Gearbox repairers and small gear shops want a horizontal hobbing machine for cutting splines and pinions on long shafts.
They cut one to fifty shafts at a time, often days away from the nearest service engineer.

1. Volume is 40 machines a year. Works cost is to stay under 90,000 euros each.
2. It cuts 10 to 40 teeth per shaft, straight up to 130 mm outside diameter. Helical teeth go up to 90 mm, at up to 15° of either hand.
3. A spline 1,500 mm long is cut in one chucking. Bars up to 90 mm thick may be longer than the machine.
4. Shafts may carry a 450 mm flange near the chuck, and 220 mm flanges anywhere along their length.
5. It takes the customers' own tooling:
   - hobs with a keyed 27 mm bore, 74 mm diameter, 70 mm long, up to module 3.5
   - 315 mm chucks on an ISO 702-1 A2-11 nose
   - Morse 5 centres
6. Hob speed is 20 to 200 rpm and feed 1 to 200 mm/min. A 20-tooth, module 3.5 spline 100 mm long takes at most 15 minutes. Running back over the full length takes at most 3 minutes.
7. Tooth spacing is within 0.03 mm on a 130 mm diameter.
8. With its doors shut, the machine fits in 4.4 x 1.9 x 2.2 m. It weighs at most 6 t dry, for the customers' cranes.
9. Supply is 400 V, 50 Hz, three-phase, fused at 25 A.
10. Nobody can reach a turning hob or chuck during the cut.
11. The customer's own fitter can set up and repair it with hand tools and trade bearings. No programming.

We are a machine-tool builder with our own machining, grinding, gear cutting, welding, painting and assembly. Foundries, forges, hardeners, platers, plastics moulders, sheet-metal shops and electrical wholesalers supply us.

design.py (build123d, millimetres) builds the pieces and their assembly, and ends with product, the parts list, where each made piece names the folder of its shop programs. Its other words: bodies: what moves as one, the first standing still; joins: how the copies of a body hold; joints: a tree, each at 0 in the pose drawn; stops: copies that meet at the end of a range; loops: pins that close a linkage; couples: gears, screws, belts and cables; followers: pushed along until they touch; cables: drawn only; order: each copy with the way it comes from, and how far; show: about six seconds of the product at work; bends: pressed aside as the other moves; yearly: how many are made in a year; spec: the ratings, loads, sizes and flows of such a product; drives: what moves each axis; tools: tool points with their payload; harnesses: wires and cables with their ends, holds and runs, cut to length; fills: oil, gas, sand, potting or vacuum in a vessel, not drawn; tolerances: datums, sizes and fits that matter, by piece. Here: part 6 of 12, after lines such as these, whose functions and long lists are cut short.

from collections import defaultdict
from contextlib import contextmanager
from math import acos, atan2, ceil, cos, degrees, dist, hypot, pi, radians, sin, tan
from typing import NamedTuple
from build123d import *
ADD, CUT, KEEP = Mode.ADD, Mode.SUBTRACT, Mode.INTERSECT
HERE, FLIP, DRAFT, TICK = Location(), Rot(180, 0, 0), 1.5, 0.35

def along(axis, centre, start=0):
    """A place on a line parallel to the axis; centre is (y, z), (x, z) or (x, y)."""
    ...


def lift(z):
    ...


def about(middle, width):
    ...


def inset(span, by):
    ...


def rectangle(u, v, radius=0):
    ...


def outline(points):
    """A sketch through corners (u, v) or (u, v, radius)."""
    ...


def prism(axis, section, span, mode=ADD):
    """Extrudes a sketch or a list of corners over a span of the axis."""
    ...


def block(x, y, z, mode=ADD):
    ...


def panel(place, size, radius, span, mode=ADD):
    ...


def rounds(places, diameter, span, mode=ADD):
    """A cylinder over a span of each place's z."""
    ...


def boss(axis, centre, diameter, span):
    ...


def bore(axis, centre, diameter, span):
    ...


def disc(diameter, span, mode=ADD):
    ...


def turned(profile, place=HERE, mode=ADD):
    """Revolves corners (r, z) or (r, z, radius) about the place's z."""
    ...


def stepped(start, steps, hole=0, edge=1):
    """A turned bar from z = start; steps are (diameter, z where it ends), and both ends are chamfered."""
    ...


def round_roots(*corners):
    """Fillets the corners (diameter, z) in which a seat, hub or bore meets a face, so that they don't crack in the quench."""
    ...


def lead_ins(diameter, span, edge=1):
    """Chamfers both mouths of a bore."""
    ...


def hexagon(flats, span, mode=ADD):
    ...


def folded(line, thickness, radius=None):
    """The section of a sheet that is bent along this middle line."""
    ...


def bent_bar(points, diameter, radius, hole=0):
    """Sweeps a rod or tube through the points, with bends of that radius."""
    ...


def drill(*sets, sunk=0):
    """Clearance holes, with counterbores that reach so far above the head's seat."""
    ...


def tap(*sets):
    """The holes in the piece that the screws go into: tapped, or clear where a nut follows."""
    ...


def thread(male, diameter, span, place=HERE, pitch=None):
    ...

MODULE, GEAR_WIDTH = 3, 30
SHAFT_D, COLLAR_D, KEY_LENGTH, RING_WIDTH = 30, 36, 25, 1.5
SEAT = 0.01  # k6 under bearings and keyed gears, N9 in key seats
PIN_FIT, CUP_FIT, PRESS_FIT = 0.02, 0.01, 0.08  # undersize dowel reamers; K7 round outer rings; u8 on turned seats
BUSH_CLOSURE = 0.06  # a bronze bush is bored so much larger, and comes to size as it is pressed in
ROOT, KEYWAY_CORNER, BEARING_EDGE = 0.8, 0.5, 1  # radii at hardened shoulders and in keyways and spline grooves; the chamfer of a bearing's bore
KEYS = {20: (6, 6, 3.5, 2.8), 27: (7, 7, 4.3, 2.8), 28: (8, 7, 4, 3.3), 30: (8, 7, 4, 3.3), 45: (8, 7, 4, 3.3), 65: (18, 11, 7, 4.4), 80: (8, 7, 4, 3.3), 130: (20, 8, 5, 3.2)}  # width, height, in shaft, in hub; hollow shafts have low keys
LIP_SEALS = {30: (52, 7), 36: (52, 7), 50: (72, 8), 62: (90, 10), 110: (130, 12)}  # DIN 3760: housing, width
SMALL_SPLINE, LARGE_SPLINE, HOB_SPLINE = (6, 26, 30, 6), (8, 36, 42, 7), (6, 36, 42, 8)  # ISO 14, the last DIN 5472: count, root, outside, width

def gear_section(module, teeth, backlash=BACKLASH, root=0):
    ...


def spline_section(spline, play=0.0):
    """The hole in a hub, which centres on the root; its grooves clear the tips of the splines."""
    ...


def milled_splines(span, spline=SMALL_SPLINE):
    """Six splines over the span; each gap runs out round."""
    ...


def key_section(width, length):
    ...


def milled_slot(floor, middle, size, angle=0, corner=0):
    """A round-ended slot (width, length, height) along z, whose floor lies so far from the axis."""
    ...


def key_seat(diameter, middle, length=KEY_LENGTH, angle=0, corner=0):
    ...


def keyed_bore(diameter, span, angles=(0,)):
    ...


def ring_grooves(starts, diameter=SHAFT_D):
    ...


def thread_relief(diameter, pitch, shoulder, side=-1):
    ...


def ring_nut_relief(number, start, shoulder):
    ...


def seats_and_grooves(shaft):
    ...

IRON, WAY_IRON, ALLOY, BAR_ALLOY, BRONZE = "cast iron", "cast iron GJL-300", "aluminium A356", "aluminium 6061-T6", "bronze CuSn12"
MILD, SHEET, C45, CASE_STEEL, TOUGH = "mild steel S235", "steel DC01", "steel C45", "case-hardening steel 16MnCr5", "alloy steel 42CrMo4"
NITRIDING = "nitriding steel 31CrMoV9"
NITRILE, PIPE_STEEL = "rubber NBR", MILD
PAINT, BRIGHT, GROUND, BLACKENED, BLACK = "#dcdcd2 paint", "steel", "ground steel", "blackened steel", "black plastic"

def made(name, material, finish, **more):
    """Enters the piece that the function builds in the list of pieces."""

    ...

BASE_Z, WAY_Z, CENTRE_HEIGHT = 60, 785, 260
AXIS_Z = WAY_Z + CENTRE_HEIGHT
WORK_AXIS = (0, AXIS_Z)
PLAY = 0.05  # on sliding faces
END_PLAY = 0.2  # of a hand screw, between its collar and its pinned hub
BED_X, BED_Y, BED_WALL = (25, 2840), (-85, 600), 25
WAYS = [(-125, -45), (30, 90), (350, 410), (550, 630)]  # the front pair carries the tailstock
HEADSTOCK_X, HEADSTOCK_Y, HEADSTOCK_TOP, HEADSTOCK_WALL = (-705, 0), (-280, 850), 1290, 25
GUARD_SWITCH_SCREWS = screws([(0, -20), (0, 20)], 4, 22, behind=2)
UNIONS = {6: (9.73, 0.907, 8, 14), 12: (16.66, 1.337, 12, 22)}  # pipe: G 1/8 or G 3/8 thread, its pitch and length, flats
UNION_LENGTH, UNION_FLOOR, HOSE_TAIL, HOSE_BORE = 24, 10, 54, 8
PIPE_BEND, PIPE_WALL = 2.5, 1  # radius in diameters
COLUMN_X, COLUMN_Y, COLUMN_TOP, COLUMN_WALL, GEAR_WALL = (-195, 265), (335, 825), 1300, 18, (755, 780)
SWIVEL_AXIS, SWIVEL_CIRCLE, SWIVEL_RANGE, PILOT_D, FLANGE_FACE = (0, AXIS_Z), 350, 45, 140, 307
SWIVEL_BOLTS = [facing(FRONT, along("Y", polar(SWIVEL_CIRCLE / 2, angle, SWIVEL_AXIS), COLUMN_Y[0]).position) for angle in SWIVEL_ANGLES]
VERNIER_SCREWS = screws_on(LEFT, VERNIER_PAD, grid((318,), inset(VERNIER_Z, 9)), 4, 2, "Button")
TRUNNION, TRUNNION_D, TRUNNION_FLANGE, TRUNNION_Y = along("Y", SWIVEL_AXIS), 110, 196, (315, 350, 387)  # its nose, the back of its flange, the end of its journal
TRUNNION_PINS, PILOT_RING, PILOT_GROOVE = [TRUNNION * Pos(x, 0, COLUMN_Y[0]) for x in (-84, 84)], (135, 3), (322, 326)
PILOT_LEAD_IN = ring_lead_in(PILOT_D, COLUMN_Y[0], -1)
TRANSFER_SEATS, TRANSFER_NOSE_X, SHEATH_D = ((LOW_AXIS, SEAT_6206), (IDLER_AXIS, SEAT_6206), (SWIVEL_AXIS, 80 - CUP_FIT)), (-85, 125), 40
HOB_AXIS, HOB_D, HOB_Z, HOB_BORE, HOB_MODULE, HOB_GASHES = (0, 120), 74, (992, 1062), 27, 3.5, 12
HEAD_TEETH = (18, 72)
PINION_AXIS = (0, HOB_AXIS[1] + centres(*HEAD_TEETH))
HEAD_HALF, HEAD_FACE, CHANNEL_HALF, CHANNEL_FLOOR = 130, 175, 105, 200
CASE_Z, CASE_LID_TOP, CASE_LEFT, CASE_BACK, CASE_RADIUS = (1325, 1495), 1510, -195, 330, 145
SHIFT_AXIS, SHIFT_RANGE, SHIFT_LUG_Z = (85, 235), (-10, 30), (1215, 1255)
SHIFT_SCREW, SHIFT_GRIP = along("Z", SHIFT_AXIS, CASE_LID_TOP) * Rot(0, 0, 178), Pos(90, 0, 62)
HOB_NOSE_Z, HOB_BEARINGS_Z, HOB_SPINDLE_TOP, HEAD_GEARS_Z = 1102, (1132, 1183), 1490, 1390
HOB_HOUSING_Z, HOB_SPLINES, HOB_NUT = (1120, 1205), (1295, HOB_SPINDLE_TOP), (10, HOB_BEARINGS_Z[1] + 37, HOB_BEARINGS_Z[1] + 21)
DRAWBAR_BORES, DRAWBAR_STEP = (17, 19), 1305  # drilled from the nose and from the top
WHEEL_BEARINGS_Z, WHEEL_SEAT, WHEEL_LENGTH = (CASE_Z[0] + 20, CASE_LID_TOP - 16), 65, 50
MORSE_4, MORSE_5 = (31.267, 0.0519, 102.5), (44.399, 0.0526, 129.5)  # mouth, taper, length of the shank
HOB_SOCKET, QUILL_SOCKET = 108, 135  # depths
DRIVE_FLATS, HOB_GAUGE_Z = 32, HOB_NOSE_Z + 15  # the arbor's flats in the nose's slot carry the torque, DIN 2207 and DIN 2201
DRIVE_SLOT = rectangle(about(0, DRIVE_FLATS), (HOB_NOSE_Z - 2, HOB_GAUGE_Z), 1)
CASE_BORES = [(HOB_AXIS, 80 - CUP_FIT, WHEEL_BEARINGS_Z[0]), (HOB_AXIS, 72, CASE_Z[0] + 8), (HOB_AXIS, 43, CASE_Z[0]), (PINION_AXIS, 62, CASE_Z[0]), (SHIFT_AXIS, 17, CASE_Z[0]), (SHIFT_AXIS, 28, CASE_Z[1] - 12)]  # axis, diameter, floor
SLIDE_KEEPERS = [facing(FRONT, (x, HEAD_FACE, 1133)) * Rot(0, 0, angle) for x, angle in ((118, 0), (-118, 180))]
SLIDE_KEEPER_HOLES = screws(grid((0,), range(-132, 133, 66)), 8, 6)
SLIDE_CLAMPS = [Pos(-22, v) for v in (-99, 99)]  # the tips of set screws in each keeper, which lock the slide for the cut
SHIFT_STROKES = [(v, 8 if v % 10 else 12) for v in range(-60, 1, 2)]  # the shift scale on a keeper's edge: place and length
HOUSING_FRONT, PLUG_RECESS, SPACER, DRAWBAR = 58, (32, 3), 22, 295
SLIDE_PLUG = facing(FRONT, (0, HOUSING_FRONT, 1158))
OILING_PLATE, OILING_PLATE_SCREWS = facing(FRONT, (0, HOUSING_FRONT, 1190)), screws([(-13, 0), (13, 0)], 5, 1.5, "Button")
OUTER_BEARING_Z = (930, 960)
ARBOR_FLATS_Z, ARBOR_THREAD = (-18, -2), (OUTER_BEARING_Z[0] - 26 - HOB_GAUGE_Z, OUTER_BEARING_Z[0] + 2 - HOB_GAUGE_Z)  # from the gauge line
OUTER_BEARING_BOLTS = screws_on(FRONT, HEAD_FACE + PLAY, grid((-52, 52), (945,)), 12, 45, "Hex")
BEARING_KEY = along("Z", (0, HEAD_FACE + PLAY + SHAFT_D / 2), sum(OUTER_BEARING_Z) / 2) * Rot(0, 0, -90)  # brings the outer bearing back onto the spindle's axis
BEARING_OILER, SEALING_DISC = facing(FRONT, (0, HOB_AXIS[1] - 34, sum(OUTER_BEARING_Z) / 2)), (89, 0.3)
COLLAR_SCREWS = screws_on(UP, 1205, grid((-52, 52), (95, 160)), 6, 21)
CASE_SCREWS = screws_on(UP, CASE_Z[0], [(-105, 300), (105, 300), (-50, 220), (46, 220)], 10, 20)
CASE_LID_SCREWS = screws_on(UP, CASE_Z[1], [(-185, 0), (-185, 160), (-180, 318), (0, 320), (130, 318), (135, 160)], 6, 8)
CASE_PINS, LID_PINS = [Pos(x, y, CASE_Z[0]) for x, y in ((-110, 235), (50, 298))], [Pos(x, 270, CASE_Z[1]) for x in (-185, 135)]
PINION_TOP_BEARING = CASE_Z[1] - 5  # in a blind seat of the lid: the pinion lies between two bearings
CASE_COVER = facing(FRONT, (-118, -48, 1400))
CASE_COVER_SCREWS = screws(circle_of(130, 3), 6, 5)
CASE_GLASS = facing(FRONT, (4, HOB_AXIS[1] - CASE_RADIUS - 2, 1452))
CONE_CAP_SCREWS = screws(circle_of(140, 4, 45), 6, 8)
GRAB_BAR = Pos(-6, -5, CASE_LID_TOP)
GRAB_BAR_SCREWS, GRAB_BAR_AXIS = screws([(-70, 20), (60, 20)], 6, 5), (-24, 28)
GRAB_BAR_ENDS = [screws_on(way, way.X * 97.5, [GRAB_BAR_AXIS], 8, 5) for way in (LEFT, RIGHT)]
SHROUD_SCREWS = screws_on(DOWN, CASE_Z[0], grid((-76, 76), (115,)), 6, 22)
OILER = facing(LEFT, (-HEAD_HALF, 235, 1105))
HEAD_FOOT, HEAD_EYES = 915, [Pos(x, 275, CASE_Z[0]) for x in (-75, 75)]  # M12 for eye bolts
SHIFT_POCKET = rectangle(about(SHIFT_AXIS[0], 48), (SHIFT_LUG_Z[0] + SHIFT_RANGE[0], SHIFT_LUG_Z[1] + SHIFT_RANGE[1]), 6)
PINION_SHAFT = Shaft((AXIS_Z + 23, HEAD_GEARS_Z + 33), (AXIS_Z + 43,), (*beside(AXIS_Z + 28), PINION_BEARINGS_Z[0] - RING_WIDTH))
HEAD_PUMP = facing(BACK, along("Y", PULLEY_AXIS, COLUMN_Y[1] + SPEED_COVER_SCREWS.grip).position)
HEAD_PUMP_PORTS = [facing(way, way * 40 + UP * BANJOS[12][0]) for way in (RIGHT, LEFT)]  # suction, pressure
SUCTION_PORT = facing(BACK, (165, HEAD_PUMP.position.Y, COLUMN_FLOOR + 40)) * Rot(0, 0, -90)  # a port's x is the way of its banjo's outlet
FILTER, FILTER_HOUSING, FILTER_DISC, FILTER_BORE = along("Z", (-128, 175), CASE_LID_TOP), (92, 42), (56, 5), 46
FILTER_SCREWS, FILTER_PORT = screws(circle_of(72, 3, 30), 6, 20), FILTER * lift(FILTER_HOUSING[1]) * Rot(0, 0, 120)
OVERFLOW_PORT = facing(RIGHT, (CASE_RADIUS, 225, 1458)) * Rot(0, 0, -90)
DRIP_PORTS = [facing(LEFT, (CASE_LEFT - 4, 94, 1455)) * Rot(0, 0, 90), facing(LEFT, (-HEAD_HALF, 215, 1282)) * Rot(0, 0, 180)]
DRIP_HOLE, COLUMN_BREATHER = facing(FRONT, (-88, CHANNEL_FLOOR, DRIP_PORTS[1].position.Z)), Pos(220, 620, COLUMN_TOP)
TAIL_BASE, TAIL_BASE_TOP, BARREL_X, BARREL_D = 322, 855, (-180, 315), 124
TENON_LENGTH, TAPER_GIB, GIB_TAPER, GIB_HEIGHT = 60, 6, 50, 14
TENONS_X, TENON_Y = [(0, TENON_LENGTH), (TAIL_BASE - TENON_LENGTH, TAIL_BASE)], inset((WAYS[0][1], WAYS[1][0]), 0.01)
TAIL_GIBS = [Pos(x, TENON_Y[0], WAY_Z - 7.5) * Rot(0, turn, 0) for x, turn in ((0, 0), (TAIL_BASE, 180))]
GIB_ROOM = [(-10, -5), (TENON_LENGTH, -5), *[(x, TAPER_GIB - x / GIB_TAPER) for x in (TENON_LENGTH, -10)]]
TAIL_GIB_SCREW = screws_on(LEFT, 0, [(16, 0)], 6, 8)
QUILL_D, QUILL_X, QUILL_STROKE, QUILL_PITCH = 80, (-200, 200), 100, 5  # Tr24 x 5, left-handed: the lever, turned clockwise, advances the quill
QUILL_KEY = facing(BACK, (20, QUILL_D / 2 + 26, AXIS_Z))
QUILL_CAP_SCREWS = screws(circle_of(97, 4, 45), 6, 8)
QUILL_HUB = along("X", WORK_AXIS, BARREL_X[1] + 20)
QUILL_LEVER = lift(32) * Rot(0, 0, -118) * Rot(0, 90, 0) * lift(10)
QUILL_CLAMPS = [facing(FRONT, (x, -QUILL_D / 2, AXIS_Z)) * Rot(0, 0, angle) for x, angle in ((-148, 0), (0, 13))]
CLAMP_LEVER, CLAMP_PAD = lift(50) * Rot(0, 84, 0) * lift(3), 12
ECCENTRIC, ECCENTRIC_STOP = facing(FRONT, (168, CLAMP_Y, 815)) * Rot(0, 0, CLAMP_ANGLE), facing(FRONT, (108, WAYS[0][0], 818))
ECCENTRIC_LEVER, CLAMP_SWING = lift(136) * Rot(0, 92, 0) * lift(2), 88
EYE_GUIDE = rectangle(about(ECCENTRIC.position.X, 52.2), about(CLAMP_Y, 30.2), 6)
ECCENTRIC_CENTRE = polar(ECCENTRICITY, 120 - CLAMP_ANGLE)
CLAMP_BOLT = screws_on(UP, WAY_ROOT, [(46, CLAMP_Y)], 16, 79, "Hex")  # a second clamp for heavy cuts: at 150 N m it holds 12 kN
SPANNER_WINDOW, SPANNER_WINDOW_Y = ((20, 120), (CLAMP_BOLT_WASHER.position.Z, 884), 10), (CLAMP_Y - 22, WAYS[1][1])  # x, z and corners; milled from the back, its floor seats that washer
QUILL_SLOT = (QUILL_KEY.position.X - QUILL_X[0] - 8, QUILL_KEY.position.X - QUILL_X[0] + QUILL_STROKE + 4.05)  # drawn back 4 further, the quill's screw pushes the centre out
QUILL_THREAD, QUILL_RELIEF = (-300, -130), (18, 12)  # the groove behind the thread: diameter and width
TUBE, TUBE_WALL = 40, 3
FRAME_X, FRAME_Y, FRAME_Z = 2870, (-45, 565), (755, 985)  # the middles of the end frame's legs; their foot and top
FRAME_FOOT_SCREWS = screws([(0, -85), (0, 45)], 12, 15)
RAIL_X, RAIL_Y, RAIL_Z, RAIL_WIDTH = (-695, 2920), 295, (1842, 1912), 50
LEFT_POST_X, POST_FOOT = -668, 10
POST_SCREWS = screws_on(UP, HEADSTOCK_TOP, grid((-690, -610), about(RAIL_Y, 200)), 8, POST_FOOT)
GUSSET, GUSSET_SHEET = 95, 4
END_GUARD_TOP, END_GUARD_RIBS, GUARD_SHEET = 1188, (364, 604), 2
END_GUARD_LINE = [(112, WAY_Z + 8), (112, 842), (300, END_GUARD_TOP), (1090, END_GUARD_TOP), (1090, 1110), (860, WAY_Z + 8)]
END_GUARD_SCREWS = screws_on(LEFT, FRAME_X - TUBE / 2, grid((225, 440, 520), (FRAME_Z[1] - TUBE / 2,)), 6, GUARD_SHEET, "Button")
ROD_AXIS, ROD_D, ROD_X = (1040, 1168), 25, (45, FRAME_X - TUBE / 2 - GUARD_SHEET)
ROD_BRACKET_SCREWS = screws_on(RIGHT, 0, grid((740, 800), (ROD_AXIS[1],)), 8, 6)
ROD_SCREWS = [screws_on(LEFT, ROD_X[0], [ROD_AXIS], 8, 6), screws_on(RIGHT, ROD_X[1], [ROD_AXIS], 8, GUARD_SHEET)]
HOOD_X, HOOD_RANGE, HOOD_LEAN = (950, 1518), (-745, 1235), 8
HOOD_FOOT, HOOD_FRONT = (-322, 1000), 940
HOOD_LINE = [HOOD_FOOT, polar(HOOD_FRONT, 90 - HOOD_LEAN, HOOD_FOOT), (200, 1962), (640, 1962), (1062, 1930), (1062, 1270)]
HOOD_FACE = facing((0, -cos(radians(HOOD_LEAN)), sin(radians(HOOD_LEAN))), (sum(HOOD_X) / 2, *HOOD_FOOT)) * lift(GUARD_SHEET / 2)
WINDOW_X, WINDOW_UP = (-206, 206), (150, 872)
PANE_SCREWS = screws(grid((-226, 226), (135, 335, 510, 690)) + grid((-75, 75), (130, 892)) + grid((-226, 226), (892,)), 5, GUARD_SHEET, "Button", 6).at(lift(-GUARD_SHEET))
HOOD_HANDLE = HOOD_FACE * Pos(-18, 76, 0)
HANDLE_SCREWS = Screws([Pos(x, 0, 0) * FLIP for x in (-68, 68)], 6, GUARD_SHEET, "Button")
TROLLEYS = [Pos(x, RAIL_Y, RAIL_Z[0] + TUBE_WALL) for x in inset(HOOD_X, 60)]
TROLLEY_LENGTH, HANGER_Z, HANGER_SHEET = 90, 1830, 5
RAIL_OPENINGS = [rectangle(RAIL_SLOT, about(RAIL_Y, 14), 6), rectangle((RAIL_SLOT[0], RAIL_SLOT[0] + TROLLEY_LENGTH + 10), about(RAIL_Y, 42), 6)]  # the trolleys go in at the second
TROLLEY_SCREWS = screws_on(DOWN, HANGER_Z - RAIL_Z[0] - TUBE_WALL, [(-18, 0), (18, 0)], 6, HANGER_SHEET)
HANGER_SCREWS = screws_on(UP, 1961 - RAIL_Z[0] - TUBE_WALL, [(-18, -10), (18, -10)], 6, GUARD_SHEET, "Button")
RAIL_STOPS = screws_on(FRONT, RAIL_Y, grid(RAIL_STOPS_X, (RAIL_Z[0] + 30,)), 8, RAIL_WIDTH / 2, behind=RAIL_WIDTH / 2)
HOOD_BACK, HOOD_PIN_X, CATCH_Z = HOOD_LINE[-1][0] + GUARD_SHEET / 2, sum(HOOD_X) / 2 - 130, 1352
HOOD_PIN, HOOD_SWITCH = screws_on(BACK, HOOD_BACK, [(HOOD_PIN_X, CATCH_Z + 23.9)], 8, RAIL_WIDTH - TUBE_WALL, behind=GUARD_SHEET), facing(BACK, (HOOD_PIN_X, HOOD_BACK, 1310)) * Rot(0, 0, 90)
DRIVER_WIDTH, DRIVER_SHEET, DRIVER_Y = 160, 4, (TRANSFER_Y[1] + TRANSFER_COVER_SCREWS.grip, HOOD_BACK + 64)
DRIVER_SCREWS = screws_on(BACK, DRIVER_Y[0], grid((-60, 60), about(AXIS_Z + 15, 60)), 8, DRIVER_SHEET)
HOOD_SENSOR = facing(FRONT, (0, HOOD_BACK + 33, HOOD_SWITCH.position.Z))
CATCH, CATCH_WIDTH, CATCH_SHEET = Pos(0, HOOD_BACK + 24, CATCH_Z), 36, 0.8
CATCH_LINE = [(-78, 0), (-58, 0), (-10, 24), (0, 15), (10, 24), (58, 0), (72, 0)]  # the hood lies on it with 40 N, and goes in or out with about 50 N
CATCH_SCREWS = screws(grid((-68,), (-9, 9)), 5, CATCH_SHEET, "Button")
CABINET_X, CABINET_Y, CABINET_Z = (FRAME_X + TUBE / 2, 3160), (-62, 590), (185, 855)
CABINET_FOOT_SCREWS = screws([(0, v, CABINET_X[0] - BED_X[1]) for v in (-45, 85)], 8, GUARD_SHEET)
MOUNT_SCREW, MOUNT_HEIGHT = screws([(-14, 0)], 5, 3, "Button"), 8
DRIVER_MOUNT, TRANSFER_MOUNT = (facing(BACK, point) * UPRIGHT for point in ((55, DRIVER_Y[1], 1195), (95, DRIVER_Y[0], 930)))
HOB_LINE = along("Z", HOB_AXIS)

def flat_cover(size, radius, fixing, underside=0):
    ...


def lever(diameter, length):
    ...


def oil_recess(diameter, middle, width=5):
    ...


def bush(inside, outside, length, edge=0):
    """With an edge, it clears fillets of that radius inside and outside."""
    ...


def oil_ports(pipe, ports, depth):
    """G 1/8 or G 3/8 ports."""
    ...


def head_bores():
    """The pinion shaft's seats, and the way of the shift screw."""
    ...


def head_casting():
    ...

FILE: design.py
@made("Head body", IRON, PAINT)
def make_head_body():
    with BuildPart() as head:
        add(head_casting())
        rounds(SWIVEL_BOLTS, 13.5, (0, COLUMN_Y[0] - FLANGE_FACE), CUT)
        block(about(0, 2 * CHANNEL_HALF), (HEAD_FACE, CHANNEL_FLOOR), (900, CASE_Z[0]), CUT)
        prism("Y", SHIFT_POCKET, (HEAD_FACE, SHIFT_AXIS[1] + 20), CUT)
        bore("Y", SWIVEL_AXIS, PILOT_D, (CHANNEL_FLOOR + 10, COLUMN_Y[0]))
        turned(PILOT_LEAD_IN, TRUNNION, CUT)
        for words in head_bores():
            bore("Z", *words)
        rounds([OILER], 10, (-12, 0), CUT)
        rounds([OILER], 8, (-100, 0), CUT)
        oil_ports(6, DRIP_PORTS[1:], 12)
        rounds(DRIP_PORTS[1:], 5, (-46, 0), CUT)
        rounds([DRIP_HOLE], 4, (-15, 0), CUT)
        rounds(HEAD_EYES, 12, (-26, 0), CUT)
        rounds(TRUNNION_PINS, 10, (-33, 0), CUT)
        rounds(CASE_PINS, 10 - PIN_FIT, (-25, 0), CUT)
        tap(SLIDE_KEEPER_HOLES.at(*SLIDE_KEEPERS), CASE_SCREWS, VERNIER_SCREWS)
    return head.part


@made("Slide keeper", C45, "#45433a steel")
def make_slide_keeper():
    with BuildPart() as strip:
        block((-32, 12), (-150, 150), (0, 15))
        drill(SLIDE_KEEPER_HOLES, sunk=9)
        rounds(SLIDE_CLAMPS, 8, (0, 15), CUT)
        for v, length in SHIFT_STROKES:
            prism("X", [(v - TICK, 15), (v, 15 - TICK), (v + TICK, 15)], (-32, length - 32), CUT)
    return strip.part


def chamfered_front(half, front, back, corner):
    return [(-half, back), (-half, front + corner), (corner - half, front), (half - corner, front), (half, front + corner), (half, back)]


def slide_bore():
    """The outline (r, z) of the seats of both bearings and the seal."""
    (lower, upper), (foot, top), seat = HOB_BEARINGS_Z, HOB_HOUSING_Z, (BEARINGS["30210"].outside - CUP_FIT) / 2
    shoulder = lower + BEARINGS["30210"].width
    return [(seat, foot), (seat, shoulder), (40, shoulder), (40, upper), (seat, upper), (seat, top)]


def slide_casting():
    foot, half, face = OUTER_BEARING_Z[0] - 2, CHANNEL_HALF - PLAY, HEAD_FACE + 2
    with BuildPart() as slide:
        prism("Y", [(-half, 1258), (-half, foot + 25), (-83, foot), (83, foot), (half, foot + 25), (half, 1258)], (HEAD_FACE + PLAY, CHANNEL_FLOOR))
        block((-85, 85), (HEAD_FACE, face), (foot, 1258), CUT)
        block((-62, 62), (HEAD_FACE + PLAY, face), (foot, OUTER_BEARING_Z[1]))
        for x in ((-83, -70), (70, 83)):
            prism("X", [(face, foot + 8), (122, foot + 16, 10), (122, 1205), (150, 1205), (150, 1258), (face, 1258)], x)
        prism("Z", chamfered_front(70, HOUSING_FRONT, face, 32), HOB_HOUSING_Z)
        block(about(SHIFT_AXIS[0], 38), (CHANNEL_FLOOR, SHIFT_AXIS[1] + 17), inset(SHIFT_LUG_Z, -3))
        bore("Z", HOB_AXIS, 134, (OUTER_BEARING_Z[1] + 5, HOB_HOUSING_Z[0]))  # room for a hob of module 7
    return slide.part


@made("Hob slide", IRON, PAINT, threads=[thread(False, 16, SHIFT_LUG_Z, along("Z", SHIFT_AXIS))])
def make_hob_slide():
    with BuildSketch() as round_lug:
        with Locations((SHIFT_AXIS[0], sum(SHIFT_LUG_Z) / 2)):
            Rectangle(50, 60)
            Rectangle(32, SHIFT_LUG_Z[1] - SHIFT_LUG_Z[0], mode=CUT)
    with BuildPart() as slide:
        add(slide_casting())
        prism("Y", round_lug.sketch, (CHANNEL_FLOOR, CASE_BACK), CUT)
        turned([(0, HOB_HOUSING_Z[0]), *slide_bore(), (0, HOB_HOUSING_Z[1])], HOB_LINE, CUT)
        bore("Z", SHIFT_AXIS, 16, SHIFT_LUG_Z)
        rounds([SLIDE_PLUG], 16, (-25, 0), CUT)
        rounds([SLIDE_PLUG], PLUG_RECESS[0], (-PLUG_RECESS[1], 0), CUT)
        extrude(BEARING_KEY * Pos(SHAFT_D / 2, 0, 0) * (Plane.YZ * key_section(KEYS[SHAFT_D][0] - SEAT, KEY_LENGTH)), amount=-KEYS[SHAFT_D][2], mode=CUT)
        tap(OUTER_BEARING_BOLTS, COLLAR_SCREWS, OILING_PLATE_SCREWS.at(OILING_PLATE))
    return slide.part


@made("Oiling plate", SHEET, PAINT)
def make_oiling_plate():
    return flat_cover((40, 28), 2, OILING_PLATE_SCREWS)


@made("Spindle collar", C45, BRIGHT)
def make_spindle_collar():
    foot = HOB_HOUSING_Z[1]
    with BuildPart() as collar:
        prism("Z", chamfered_front(63, 62, HEAD_FACE - 2, 24), (foot, foot + 44))
        boss("Z", HOB_AXIS, 104, (foot + 44, foot + 82))
        bore("Z", HOB_AXIS, 80, (foot, foot + 30))
        bore("Z", HOB_AXIS, SEALING_DISC[0] + 2, (foot, foot + 1))
        bore("Z", HOB_AXIS, 43, (foot, foot + 82))
        block((-32, 32), (60, HOB_AXIS[1]), (foot, foot + 26), CUT)  # for the hook spanner
        drill(COLLAR_SCREWS, sunk=23)
    return collar.part


@made("Spindle shroud", BAR_ALLOY, "black paint")
def make_spindle_shroud():
    span = (CASE_Z[0] - 34, CASE_Z[0])
    with BuildPart() as shroud:
        prism("Z", [(-97, 148), (-97, 56, 25), (97, 56, 25), (97, 148)], span)
        bore("Z", HOB_AXIS, 106, span)
        drill(SHROUD_SCREWS, sunk=12)
    return shroud.part


def morse(taper, length=None):
    """The outline of a Morse taper from its gauge line at z = 0."""
    mouth, slope, shank = taper
    length = length or shank
    return [(mouth / 2, 0), ((mouth - slope * length) / 2, length), (0, length)]


@made("Hob spindle", NITRIDING, GROUND, threads=[thread(True, 50, HOB_NUT[:0:-1], pitch=1.5)])
def make_hob_spindle():
    with BuildPart() as spindle:
        stepped(HOB_NOSE_Z, [(62, HOB_BEARINGS_Z[0]), (50 + SEAT, HOB_NUT[2]), (50, HOB_NUT[1]), (HOB_SPLINE[2], HOB_SPINDLE_TOP)], hole=DRAWBAR_BORES[0])
        for length in (HOB_SOCKET, HOB_NOSE_Z - HOB_GAUGE_Z):
            turned([(0, 0), *morse(MORSE_4, length)], lift(HOB_GAUGE_Z), CUT)  # MT4 socket
        prism("Y", DRIVE_SLOT, (-32, 32), CUT)
        disc(DRAWBAR_BORES[1], (DRAWBAR_STEP, HOB_SPINDLE_TOP), CUT)
        round_roots((50 + SEAT, HOB_BEARINGS_Z[0]), (2 * morse(MORSE_4, HOB_SOCKET)[1][0], HOB_GAUGE_Z + HOB_SOCKET))
        milled_splines(HOB_SPLINES, HOB_SPLINE)
        ring_nut_relief(*HOB_NUT)
    return spindle.part


@made("Hob arbor", CASE_STEEL, GROUND, threads=[thread(False, 16, (MORSE_4[2] - 30, MORSE_4[2]))])
def make_hob_arbor():
    """It comes out with the head swivelled to 45 degrees and the slide shifted up; the cut tightens its nut."""
    shoulder, (end, neck) = HOB_Z[1] + SPACER - HOB_GAUGE_Z, ARBOR_THREAD
    with BuildPart() as arbor:
        turned([(0, end), (11, end), (12, end + 1), (12, neck), (HOB_BORE / 2, neck), (HOB_BORE / 2, shoulder, ROOT), (23, shoulder), (23, -3), (MORSE_4[0] / 2, -3, ROOT), *morse(MORSE_4)])  # MT4 shank, hob bore 27
        disc(16, (MORSE_4[2] - 36, MORSE_4[2]), CUT)
        thread_relief(24, 3, neck)
        for side in (-1, 1):
            prism("Y", rectangle(sorted((side * (DRIVE_FLATS - PLAY) / 2, side * DRIVE_FLATS)), ARBOR_FLATS_Z, KEYWAY_CORNER), (-24, 24), CUT)
        key_seat(HOB_BORE, sum(HOB_Z) / 2 - HOB_GAUGE_Z, 56, corner=KEYWAY_CORNER)
    return arbor.part


@made("Drawbar", TOUGH, BLACKENED, threads=[thread(True, 16, (-DRAWBAR, 35 - DRAWBAR))])
def make_drawbar():
    with BuildPart() as bar:
        stepped(-DRAWBAR, [(16, 1)])
        hexagon(27, (0, 12))
    return bar.part


@made("Arbor spacer", C45, GROUND)
def make_arbor_spacer():
    return bush(HOB_BORE + PLAY, 44, SPACER, ROOT)


@made("Arbor journal", CASE_STEEL, GROUND)
def make_arbor_journal():
    """Its collar throws chips and coolant off the bush under it."""
    length = HOB_Z[0] - SPACER - OUTER_BEARING_Z[0] + 2
    with BuildPart() as journal:
        stepped(0, [(40 - PLAY, length - 9), (54, length)], hole=HOB_BORE + PLAY, edge=0.5)
        round_roots((40 - PLAY, length - 9))
    return journal.part


@made("Outer bearing bush", BRONZE, "bronze")
def make_outer_bearing_bush():
    length = OUTER_BEARING_Z[1] - OUTER_BEARING_Z[0]
    with BuildPart() as part:
        add(bush(40 + BUSH_CLOSURE, 48 + PRESS_FIT, length))
        oil_recess(40, length / 2)
        bore("Y", (0, length / 2), 4, (-25, 0))
    return part.part


@made("Outer bearing", "ductile iron", "#4c4f40 steel")
def make_outer_bearing():
    seat = HEAD_FACE + PLAY
    with BuildSketch() as plan:
        add(outline(rectangle((-68, 68), (seat - OUTER_BEARING_BOLTS.grip, seat), 4)))
        with Locations(HOB_AXIS):
            Circle(33)
        fillet(plan.vertices().filter_by_position(Axis.X, -32, 32), 8.5)
    with BuildPart() as bearing:
        prism("Z", plan.sketch, OUTER_BEARING_Z)
        bore("Z", HOB_AXIS, 48, OUTER_BEARING_Z)
        block(about(0, KEYS[SHAFT_D][0] + 0.02), (seat - 4, seat), OUTER_BEARING_Z, CUT)
        rounds([BEARING_OILER], 8, (-12, 0), CUT)
        drill(OUTER_BEARING_BOLTS)
    return bearing.part


def case_plan(wall=0):
    radius = CASE_RADIUS - wall
    front = HOB_AXIS[1] - radius
    return [(CASE_LEFT + wall, front, 10), (radius, front, radius - 5), (radius, CASE_BACK - wall, 12), (CASE_LEFT + wall, CASE_BACK - wall, 12)]


def gear_case_casting():
    low, high = CASE_Z
    with BuildPart() as case:
        prism("Z", case_plan(), CASE_Z)
        fillet(case.edges().group_by(Axis.Z)[0], 8)
        rounds([CASE_COVER], 146, (-42, 0))
        prism("X", rectangle((45, 200), (low + 28, high - 35), 8), (100, CASE_RADIUS + 8))
        prism("X", rectangle((0, 125), (low + 12, high - 6), 8), (CASE_LEFT - 4, CASE_LEFT))
        rounds([CASE_GLASS], 46, (-10, 0))
        prism("Z", case_plan(20), (low + CASE_SCREWS.grip, high), CUT)
        rounds([CASE_COVER], 104, (-60, 0), CUT)
        boss("Z", HOB_AXIS, 104, (low + 10, low + 36))
        boss("Z", SHIFT_AXIS, 42, (low + 10, high))  # keeps the oil from the shift screw's hole
    return case.part


@made("Gear case", IRON, PAINT)
def make_gear_case():
    with BuildPart() as case:
        add(gear_case_casting())
        for axis, diameter, floor in CASE_BORES:
            bore("Z", axis, diameter, (floor, CASE_Z[1]))
        rounds([CASE_GLASS], 26, (-24, 0), CUT)
        oil_ports(12, [OVERFLOW_PORT], 20)
        oil_ports(6, DRIP_PORTS[:1], 24)
        drill(CASE_SCREWS)
        rounds(CASE_PINS, 10, (0, CASE_SCREWS.grip), CUT)
        rounds(LID_PINS, 6 - PIN_FIT, (-16, 0), CUT)
        tap(CASE_LID_SCREWS, SHROUD_SCREWS, CASE_COVER_SCREWS.at(CASE_COVER))
    return case.part


def lid_seat():
    """Diameter and floor of the seat of the pinion's top bearing, and of the relief over its inner ring."""
    top = BEARINGS["6206"]
    return [(top.outside, PINION_TOP_BEARING + top.width), (top.outside - 7, PINION_TOP_BEARING + top.width + 1)]


@made("Gear case lid", MILD, PAINT)
def make_gear_case_lid():
    span = (CASE_Z[1], CASE_LID_TOP)
    with BuildPart() as lid:
        prism("Z", case_plan(), span)
        fillet(lid.edges().group_by(Axis.Z)[-1], 4)
        bore("Z", HOB_AXIS, 80 - CUP_FIT, span)
        bore("Z", SHIFT_AXIS, 16, span)
        rounds([FILTER], FILTER_BORE, (span[0] - span[1], 0), CUT)
        drill(CASE_LID_SCREWS, sunk=8)
        rounds(LID_PINS, 6, (0, span[1] - span[0]), CUT)
        for diameter, floor in lid_seat():
            bore("Z", PINION_AXIS, diameter, (span[0], floor))
        rounds([*CONE_CAP_SCREWS.at(HOB_LINE * lift(CASE_LID_TOP)).seats, *GRAB_BAR_SCREWS.at(GRAB_BAR).seats, *FILTER_SCREWS.at(FILTER).seats], 6, (span[0] - span[1], 0), CUT)
    return lid.part


@made("Filter housing", BAR_ALLOY, PAINT)
def make_filter_housing():
    """Bedded on jointing paste; it holds the filter disc down on the lid."""
    (diameter, height), (disc_d, thickness) = FILTER_HOUSING, FILTER_DISC
    seat, room, port = disc_d / 2 + 0.1, FILTER_BORE / 2, UNIONS[12][0] / 2
    with BuildPart() as housing:
        turned([(seat, 0), (diameter / 2, 0), (diameter / 2, height, 14), (port, height), (port, 24), (room, 24), (room, thickness), (seat, thickness)])
        drill(FILTER_SCREWS, sunk=height)
    return housing.part


def head_suction_way():
    start, end = ((place * lift(UNION_FLOOR)).position for place in (HEAD_PUMP * HEAD_PUMP_PORTS[0], SUCTION_PORT * banjo_outlet(12)))
    return [start, Vector(end.X, start.Y, start.Z), end]


@made("Head suction pipe", PIPE_STEEL, "zinc steel")
def make_head_suction_pipe():
    with BuildPart() as pipe:
        bent_bar(head_suction_way(), 12, PIPE_BEND * 12, 12 - 2 * PIPE_WALL)
    return pipe.part


@made("Gear case cover", IRON, PAINT)
def make_gear_case_cover():
    with BuildPart() as cover:
        turned([(0, 4), (46, 4), (46, -4), (51, -4), (51, 0), (75, 0), (75, 14, 3), (0, 14)])
        drill(CASE_COVER_SCREWS, sunk=9)
    return cover.part


@made("Drawbar cap", BAR_ALLOY, PAINT)
def make_drawbar_cap():
    with BuildPart() as cap:
        turned([(36.5, 0), (82, 0), (82, 8, 2), (58, 8), (58, 12), (44, 12), (34, 46, 3), (0, 46), (0, 39), (26, 39), (33, 9), (LIP_SEALS[50][0] / 2, 9), (LIP_SEALS[50][0] / 2, 1)])
        drill(CONE_CAP_SCREWS)
    return cap.part


@made("Grab bar bracket", MILD, "black paint")
def make_grab_bar_bracket():
    with BuildPart() as bracket:
        prism("Y", folded([(-100, 42), (-100, 2.5), (100, 2.5), (100, 42)], 5, 5), (-38, 38))
        bore("X", GRAB_BAR_AXIS, 9, (-103, 103))
        drill(GRAB_BAR_SCREWS)
    return bracket.part


@made("Grab bar", MILD, "black paint")
def make_grab_bar():
    with BuildPart() as bar:
        boss("X", GRAB_BAR_AXIS, 20, (-97.5, 97.5))
        tap(*GRAB_BAR_ENDS)
    return bar.part


@made("Hob wheel", CASE_STEEL, BRIGHT)
def make_hob_wheel():
    with BuildPart() as wheel:
        prism("Z", gear_section(MODULE, HEAD_TEETH[1]), (0, GEAR_WIDTH))
        stepped(0, [(95, WHEEL_LENGTH)])
        round_roots((95, GEAR_WIDTH))
        keyed_bore(WHEEL_SEAT, (0, WHEEL_LENGTH))
        lead_ins(WHEEL_SEAT, (0, WHEEL_LENGTH))
    return wheel.part


@made("Hob wheel sleeve", NITRIDING, BRIGHT)
def make_hob_wheel_sleeve():
    low, high = WHEEL_BEARINGS_Z
    with BuildPart() as sleeve:
        stepped(low - 11, [(50 + SEAT, low + 16), (58, HEAD_GEARS_Z - 8), (72, HEAD_GEARS_Z), (WHEEL_SEAT + SEAT, HEAD_GEARS_Z + WHEEL_LENGTH + 8), (58, high), (50 + SEAT, high + 27)])
        round_roots((50 + SEAT, low + 16), (58, HEAD_GEARS_Z - 8), (WHEEL_SEAT + SEAT, HEAD_GEARS_Z), (58, HEAD_GEARS_Z + WHEEL_LENGTH + 8), (50 + SEAT, high))
        prism("Z", spline_section(HOB_SPLINE), (low - 11, high + 27), CUT)
        key_seat(WHEEL_SEAT, HEAD_GEARS_Z + WHEEL_LENGTH / 2, 45, corner=KEYWAY_CORNER)
        ring_grooves([HEAD_GEARS_Z + WHEEL_LENGTH], WHEEL_SEAT)
    return sleeve.part


@made("Pinion shaft", CASE_STEEL, GROUND)
def make_pinion_shaft():
    with BuildPart() as shaft:
        stepped(PINION_SHAFT.span[0], [(SHAFT_D + SEAT, CASE_Z[0]), (COLLAR_D, PINION_TOP_BEARING), (SHAFT_D + SEAT, PINION_TOP_BEARING + BEARINGS["6206"].width)])
        prism("Z", gear_section(MODULE, HEAD_TEETH[0], root=1.4), (HEAD_GEARS_Z - 3, PINION_SHAFT.span[1]))
        round_roots((COLLAR_D, HEAD_GEARS_Z - 3), (COLLAR_D, PINION_SHAFT.span[1]))
        seats_and_grooves(PINION_SHAFT)
    return shaft.part


@made("Shift screw", C45, BRIGHT, threads=[thread(True, 16, (-312, -215))])
def make_shift_screw():
    under_lid = CASE_Z[1] - CASE_LID_TOP - END_PLAY
    with BuildPart() as screw:
        stepped(-312, [(16, under_lid - 10), (26, under_lid), (16 - PLAY, 36)])
        bore("Y", (0, 18), 6 - PIN_FIT, (-8, 8))
    return screw.part


@made("Shift crank", "ductile iron", PAINT)
def make_shift_crank():
    with BuildSketch() as arm:
        SlotCenterPoint((SHIFT_GRIP.position.X / 2, 0), (0, 0), 31)
    with BuildPart() as crank:
        disc(30, (0, 42))
        prism("Z", arm.sketch, (42, SHIFT_GRIP.position.Z))
        disc(16, (0, 38), CUT)
        bore("Y", (0, 18), 6 - PIN_FIT, (-16, 16))
        rounds([SHIFT_GRIP], 8, (-20, 0), CUT)
    return crank.part

# ======================================================================================================================
# Tailstock
# ======================================================================================================================
def tailstock_casting():
    front, back, radius = WAYS[0][0], WAYS[1][1], BARREL_D / 2
    with BuildPart() as tailstock:
        prism("X", [(front + 10, TAIL_BASE_TOP - 20), (back - 8, TAIL_BASE_TOP - 20), (radius, AXIS_Z + radius - 3, 55), (-radius, AXIS_Z + radius - 3, 55)], BARREL_X)
        prism("Y", [(BARREL_X[0], AXIS_Z - 56), (-105, AXIS_Z - 56), (26, TAIL_BASE_TOP - 20), (BARREL_X[0], TAIL_BASE_TOP - 20)], (front, back), CUT)
        fillet(tailstock.edges().group_by(Axis.X)[-1].sort_by(Axis.Z)[1:], 8)
        prism("Z", rectangle((0, TAIL_BASE), (front, back), 10), (WAY_Z, TAIL_BASE_TOP))
        for x in TENONS_X:
            block(x, TENON_Y, (WAY_Z - 15, WAY_Z))
        prism("X", [(-80, WAY_Z), (60, WAY_Z), (48, 975, 15), (-56, 975, 15)], (70, TAIL_BASE - 60), CUT)  # cored
        prism("Y", [(-62, 975, 8), (24, 876, 15), (90, 876), (90, 975)], (-56, 48), CUT)
        block(about(ECCENTRIC.position.X, 84), (-80, 60), (WAY_Z, TAIL_BASE_TOP))
        prism("Y", rectangle(*[inset(span, 3) for span in SPANNER_WINDOW[:2]], SPANNER_WINDOW[2]), SPANNER_WINDOW_Y, CUT)
        rounds(QUILL_CLAMPS, 44, (10, 34))
        bore("X", WORK_AXIS, QUILL_D - 10, BARREL_X)
    return tailstock.part


@made("Tailstock", IRON, PAINT, threads=[thread(False, 16, (CLAMP_PAD - 2, 34), place) for place in QUILL_CLAMPS])
def make_tailstock():
    with BuildPart() as tailstock:
        add(tailstock_casting())
        prism("Z", EYE_GUIDE, (WAY_Z, TAIL_BASE_TOP), CUT)
        prism("Y", rectangle(*SPANNER_WINDOW), SPANNER_WINDOW_Y, CUT)
        for place in TAIL_GIBS:
            extrude(place * outline(GIB_ROOM), amount=WAY_Z - place.position.Z, both=True, mode=CUT)
        bore("X", WORK_AXIS, QUILL_D, BARREL_X)
        rounds(QUILL_CLAMPS, 14, (-5, 34), CUT)
        rounds(QUILL_CLAMPS, 16, (CLAMP_PAD - 4, 34), CUT)
        rounds(QUILL_CLAMPS, 44, (34, 50), CUT)
        rounds([ECCENTRIC], 30, (-20.1, 130), CUT)
        rounds([ECCENTRIC], 20, (-100, 0), CUT)
        rounds([QUILL_KEY], 8, (-30, 20), CUT)
        rounds([ECCENTRIC_STOP], 10 - PIN_FIT, (-20, 0), CUT)
        drill(CLAMP_BOLT)
        tap(QUILL_CAP_SCREWS.at(along("X", WORK_AXIS, BARREL_X[1])), TAIL_GIB_SCREW.at(*TAIL_GIBS))
    return tailstock.part


@made("Tailstock gib", BRONZE, "bronze")
def make_tailstock_gib():
    head = -TAIL_GIB_SCREW.grip
    with BuildPart() as gib:
        prism("Z", [(head, 0), (TENON_LENGTH, 0), GIB_ROOM[2], (0, TAPER_GIB), (0, 23), (head, 23)], about(0, GIB_HEIGHT))
        drill(TAIL_GIB_SCREW)
    return gib.part


@made("Quill", CASE_STEEL, GROUND)
def make_quill():
    length = QUILL_X[1] - QUILL_X[0]
    with BuildPart() as quill:
        stepped(0, [(QUILL_D - 0.03, length)], hole=26)
        turned([(0, 0), *morse(MORSE_5, QUILL_SOCKET)], mode=CUT)  # MT5 socket
        disc(45, (length - 50, length), CUT)
        round_roots((2 * morse(MORSE_5, QUILL_SOCKET)[1][0], QUILL_SOCKET), (45, length - 50))
        milled_slot(QUILL_D / 2 - 5, sum(QUILL_SLOT) / 2, (8.1, QUILL_SLOT[1] - QUILL_SLOT[0], 5), corner=KEYWAY_CORNER)
    return quill.part


@made("Quill nut", BRONZE, "bronze", threads=[thread(False, 24, (0, 50), pitch=QUILL_PITCH)])
def make_quill_nut():
    return bush(24, 45.06, 50, ROOT)


@made("Quill screw", C45, BRIGHT, threads=[thread(True, 24, QUILL_THREAD, pitch=QUILL_PITCH)])
def make_quill_screw():
    with BuildPart() as screw:
        stepped(QUILL_X[0] + MORSE_5[2] - QUILL_HUB.position.X, [(16, QUILL_THREAD[0]), (24, QUILL_THREAD[1]), (QUILL_RELIEF[0], QUILL_THREAD[1] + QUILL_RELIEF[1]), (24, -32), (44, -20 - END_PLAY), (20 - PLAY, 18)])
        bore("Y", (0, 9), 6 - PIN_FIT, (-10, 10))
    return screw.part


@made("Quill cap", IRON, PAINT)
def make_quill_cap():
    with BuildPart() as cap:
        turned([(10, 0), (56, 0), (56, 14, 3), (30, 20), (10, 20)])
        drill(QUILL_CAP_SCREWS, sunk=12)
    return cap.part


@made("Quill hub", C45, BRIGHT, threads=[thread(False, 10, (0, 14), QUILL_LEVER)])
def make_quill_hub():
    with BuildPart() as hub:
        turned([(10, 0), (25, 0), (25, 46, 8), (0, 46), (0, 19), (10, 19)])
        bore("Y", (0, 9), 6 - PIN_FIT, (-25, 25))
        rounds([QUILL_LEVER], 10, (-5, 25), CUT)
    return hub.part


@made("Quill clamp", C45, BLACKENED, threads=[thread(True, 16, (CLAMP_PAD, 33)), thread(False, 10, (0, 14), CLAMP_LEVER)])
def make_quill_clamp():
    with BuildPart() as clamp:
        turned([(0, CLAMP_PAD), (6, CLAMP_PAD), (8, CLAMP_PAD + 2), (8, 37), (19, 37), (17, 63, 4), (0, 63)])
        thread_relief(16, 2, 37)
        rounds([CLAMP_LEVER], 10, (-5, 25), CUT)
    return clamp.part


@made("Clamp pad", "brass C360", "brass")
def make_clamp_pad():  # keeps the screw from marking the quill
    return lever(13.8, CLAMP_PAD)


@made("Quill lever", TOUGH, "#6b6867 steel", threads=[thread(True, 10, (0, 14))])
def make_quill_lever():
    with BuildPart() as bar:
        turned([(0, 0), (4, 0), (5, 1), (5, 30), (7, 115), (4, 122, 2), (0, 122)])
    return bar.part


@made("Clamp eccentric", C45, BLACKENED, threads=[thread(False, 16, (0, 18), ECCENTRIC_LEVER)])
def make_clamp_eccentric():
    with BuildPart() as shaft:
        stepped(-104, [(20 - PLAY, 20), (30 - PLAY, 118), (44, 150)])
        boss("Z", ECCENTRIC_CENTRE, 25, (-20, 20))
        ring_grooves([-98.8], 20)
        rounds([ECCENTRIC_LEVER], 16, (-7, 30), CUT)
    return shaft.part


@made("Clamp lever", TOUGH, BLACKENED, threads=[thread(True, 16, (0, 18))])
def make_clamp_lever():
    return lever(16, 262)


@made("Clamp eye", C45, BLACKENED, threads=[thread(True, 16, (-84, -45))])
def make_clamp_eye():
    with BuildPart() as eye:
        panel(HERE, (52, 30), 7, (-26, 26))
        stepped(-84, [(16, -24)])
        prism("Y", rectangle((-16, 16), (-12.5 - PLAY, 12.5), 8), (-15, 15), CUT)
    return eye.part


@made("Clamp plate", C45, BLACKENED, threads=[thread(False, 16, (-24, 0))])
def make_clamp_plate():
    with BuildPart() as plate:
        panel(HERE, (120, 104), 6, (-24, 0))
        disc(16, (-24, 0), CUT)
    return plate.part


# ======================================================================================================================
# Guard frame and hood
# ======================================================================================================================
def box_tube(axis, u, v, span):
    prism(axis, rectangle(u, v, TUBE_WALL + 1), span)
    prism(axis, rectangle(inset(u, TUBE_WALL), inset(v, TUBE_WALL), 1), span, CUT)


def post(length):
    with BuildPart() as tube:
        box_tube("Z", about(0, TUBE), about(0, TUBE), (0, length))
    return tube.part


@made("Left post", MILD, PAINT)
def make_left_post():
    return post(RAIL_Z[0] - HEADSTOCK_TOP - POST_FOOT)


@made("Right post", MILD, PAINT)
def make_right_post():
    return post(RAIL_Z[0] - FRAME_Z[1])


@made("Frame leg", MILD, PAINT)
def make_frame_leg():
    return post(FRAME_Z[1] - TUBE - FRAME_Z[0])


@made("Frame beam", MILD, PAINT)
def make_frame_beam():
    with BuildPart() as beam:
        box_tube("Y", about(FRAME_X, TUBE), (FRAME_Z[1] - TUBE, FRAME_Z[1]), inset(FRAME_Y, -TUBE / 2))
        tap(END_GUARD_SCREWS)
    return beam.part


@made("Frame foot", MILD, PAINT)
def make_frame_foot():
    with BuildPart() as foot:
        block((-30, 30), (-110, 110), (0, CABINET_X[0] - BED_X[1]))
        drill(FRAME_FOOT_SCREWS, sunk=35)
        tap(CABINET_FOOT_SCREWS)
    return foot.part


@made("Post foot", MILD, PAINT)
def make_post_foot():
    with BuildPart() as foot:
        prism("Z", rectangle((-702, -598), about(RAIL_Y, 230), 6), (HEADSTOCK_TOP, HEADSTOCK_TOP + POST_FOOT))
        drill(POST_SCREWS)
    return foot.part


@made("Gusset", MILD, PAINT)
def make_gusset():
    with BuildPart() as gusset:
        prism("Y", [(0, 0), (GUSSET, 0), (GUSSET, 4), (4, GUSSET), (0, GUSSET)], about(0, GUSSET_SHEET))
    return gusset.part


@made("Hood rail", MILD, PAINT)
def make_hood_rail():
    with BuildPart() as rail:
        box_tube("X", about(RAIL_Y, RAIL_WIDTH), RAIL_Z, RAIL_X)
        for opening in RAIL_OPENINGS:
            prism("Z", opening, (RAIL_Z[0], RAIL_Z[0] + TUBE_WALL), CUT)
        rounds(RAIL_STOPS.seats, 12.2, (0, RAIL_WIDTH), CUT)
        tap(RAIL_STOPS)
    return rail.part


@made("Stop sleeve", MILD, "zinc steel")
def make_stop_sleeve():
    return plain_ring(9, 12, (TUBE_WALL - RAIL_WIDTH / 2, RAIL_WIDTH / 2))


@made("Rail cap", MILD, PAINT)
def make_rail_cap():
    with BuildPart() as cap:
        panel(HERE, (RAIL_WIDTH + 6, RAIL_Z[1] - RAIL_Z[0] + 8), 3, (0, GUSSET_SHEET))
    return cap.part


@made("End guard", SHEET, PAINT)
def make_end_guard():
    with BuildPart() as guard:
        prism("X", END_GUARD_LINE, (ROD_X[1], ROD_X[1] + GUARD_SHEET))
        drill(END_GUARD_SCREWS, ROD_SCREWS[1])
    return guard.part


@made("End guard rim", SHEET, PAINT)
def make_end_guard_rim():
    with BuildPart() as rim:
        prism("X", folded(END_GUARD_LINE, GUARD_SHEET), (ROD_X[1] - 45, ROD_X[1]))
    return rim.part


@made("End guard rib", SHEET, PAINT)
def make_end_guard_rib():
    with BuildPart() as rib:
        prism("Z", folded([(-1, 22), (-1, 0), (-24, 0)], GUARD_SHEET), (WAY_Z + 10, END_GUARD_TOP - 4))
    return rib.part


@made("Guide rod", MILD, PAINT)
def make_guide_rod():
    with BuildPart() as rod:
        boss("X", ROD_AXIS, ROD_D, ROD_X)
        tap(*ROD_SCREWS)
    return rod.part


@made("Rod bracket", MILD, PAINT)
def make_rod_bracket():
    with BuildPart() as bracket:
        prism("Z", folded([(3, 715), (3, 870), (ROD_X[0] - 3, 970), (ROD_X[0] - 3, ROD_AXIS[0] + 22)], 6), about(ROD_AXIS[1], 50))
        drill(ROD_BRACKET_SCREWS, ROD_SCREWS[0])
    return bracket.part


@made("Hood", SHEET, PAINT)
def make_hood():
    with BuildPart() as hood:
        prism("X", folded(HOOD_LINE, GUARD_SHEET), inset(HOOD_X, GUARD_SHEET))
        extrude(HOOD_FACE * outline(rectangle(WINDOW_X, WINDOW_UP, 3)), amount=-GUARD_SHEET, mode=CUT)
        drill(PANE_SCREWS.at(HOOD_FACE), HANDLE_SCREWS.at(HOOD_HANDLE), HANGER_SCREWS.at(*TROLLEYS))
        tap(HOOD_PIN, GUARD_SWITCH_SCREWS.at(HOOD_SWITCH))
    return hood.part


@made("Hood cheek", SHEET, PAINT)
def make_hood_cheek():
    skin = folded(HOOD_LINE, GUARD_SHEET)[: len(HOOD_LINE)]
    notch = about(RAIL_Y, RAIL_WIDTH + 16)
    inner = [(975, skin[-1][1]), (975, 1892), (notch[1], 1892), (notch[1], RAIL_Z[1] + 8), (notch[0], RAIL_Z[1] + 8), (notch[0], 1880), (-85, 1868), (-140, 1756), (-255, HOOD_FOOT[1] - 9)]
    with BuildPart() as cheek:
        prism("X", skin + inner, (0, GUARD_SHEET))
    return cheek.part


@made("Hood pane", "PC", "clear")
def make_hood_pane():
    with BuildPart() as pane:
        prism("Z", rectangle(inset(WINDOW_X, -35), inset(WINDOW_UP, -35), 8), (-GUARD_SHEET - PANE_SCREWS.behind, -GUARD_SHEET))
        tap(PANE_SCREWS)
    return pane.part


@made("Hood hanger", MILD, "#4a4636 paint")
def make_hood_hanger():
    low, high = TROLLEY_SCREWS.seats[0].position.Z - HANGER_SHEET / 2, HANGER_SCREWS.seats[0].position.Z - HANGER_SHEET / 2
    with BuildPart() as hanger:
        prism("X", folded([(14, low), (-42, low), (-42, high), (14, high)], HANGER_SHEET, 5), (-32, 32))
        drill(TROLLEY_SCREWS)
        tap(HANGER_SCREWS)
    return hanger.part


@made("Roller strap", MILD, PAINT)
def make_roller_strap():
    with BuildPart() as strap:
        prism("Z", rectangle((-15, 15), (-13, 135), 4), (0, 6))
        disc(12.2, (0, 6), CUT)
    return strap.part


@made("Hood driver", MILD, PAINT)
def make_hood_driver():
    front, back, top = *inset(DRIVER_Y, DRIVER_SHEET / 2), CATCH_Z - DRIVER_SHEET / 2
    with BuildPart() as driver:
        prism("X", folded([(front, AXIS_Z - 37), (front, 1112), (back, 1112), (back, top), (HOOD_BACK + 5, top)], DRIVER_SHEET, DRIVER_SHEET), about(0, DRIVER_WIDTH))
        bore("Y", SWIVEL_AXIS, SHEATH_D + 10, about(front, DRIVER_SHEET))
        rounds([HOOD_SENSOR], 18, (-40, 0), CUT)
        drill(DRIVER_SCREWS)
        tap(CATCH_SCREWS.at(CATCH), MOUNT_SCREW.at(DRIVER_MOUNT))
    return driver.part


@made("Hood catch", "spring steel", BLACKENED, flexible=True)
def make_hood_catch():
    with BuildPart() as leaf:
        prism("Y", folded([(x, z + CATCH_SHEET / 2) for x, z in CATCH_LINE], CATCH_SHEET, 4 * CATCH_SHEET), about(0, CATCH_WIDTH))
        drill(CATCH_SCREWS)
    return leaf.part
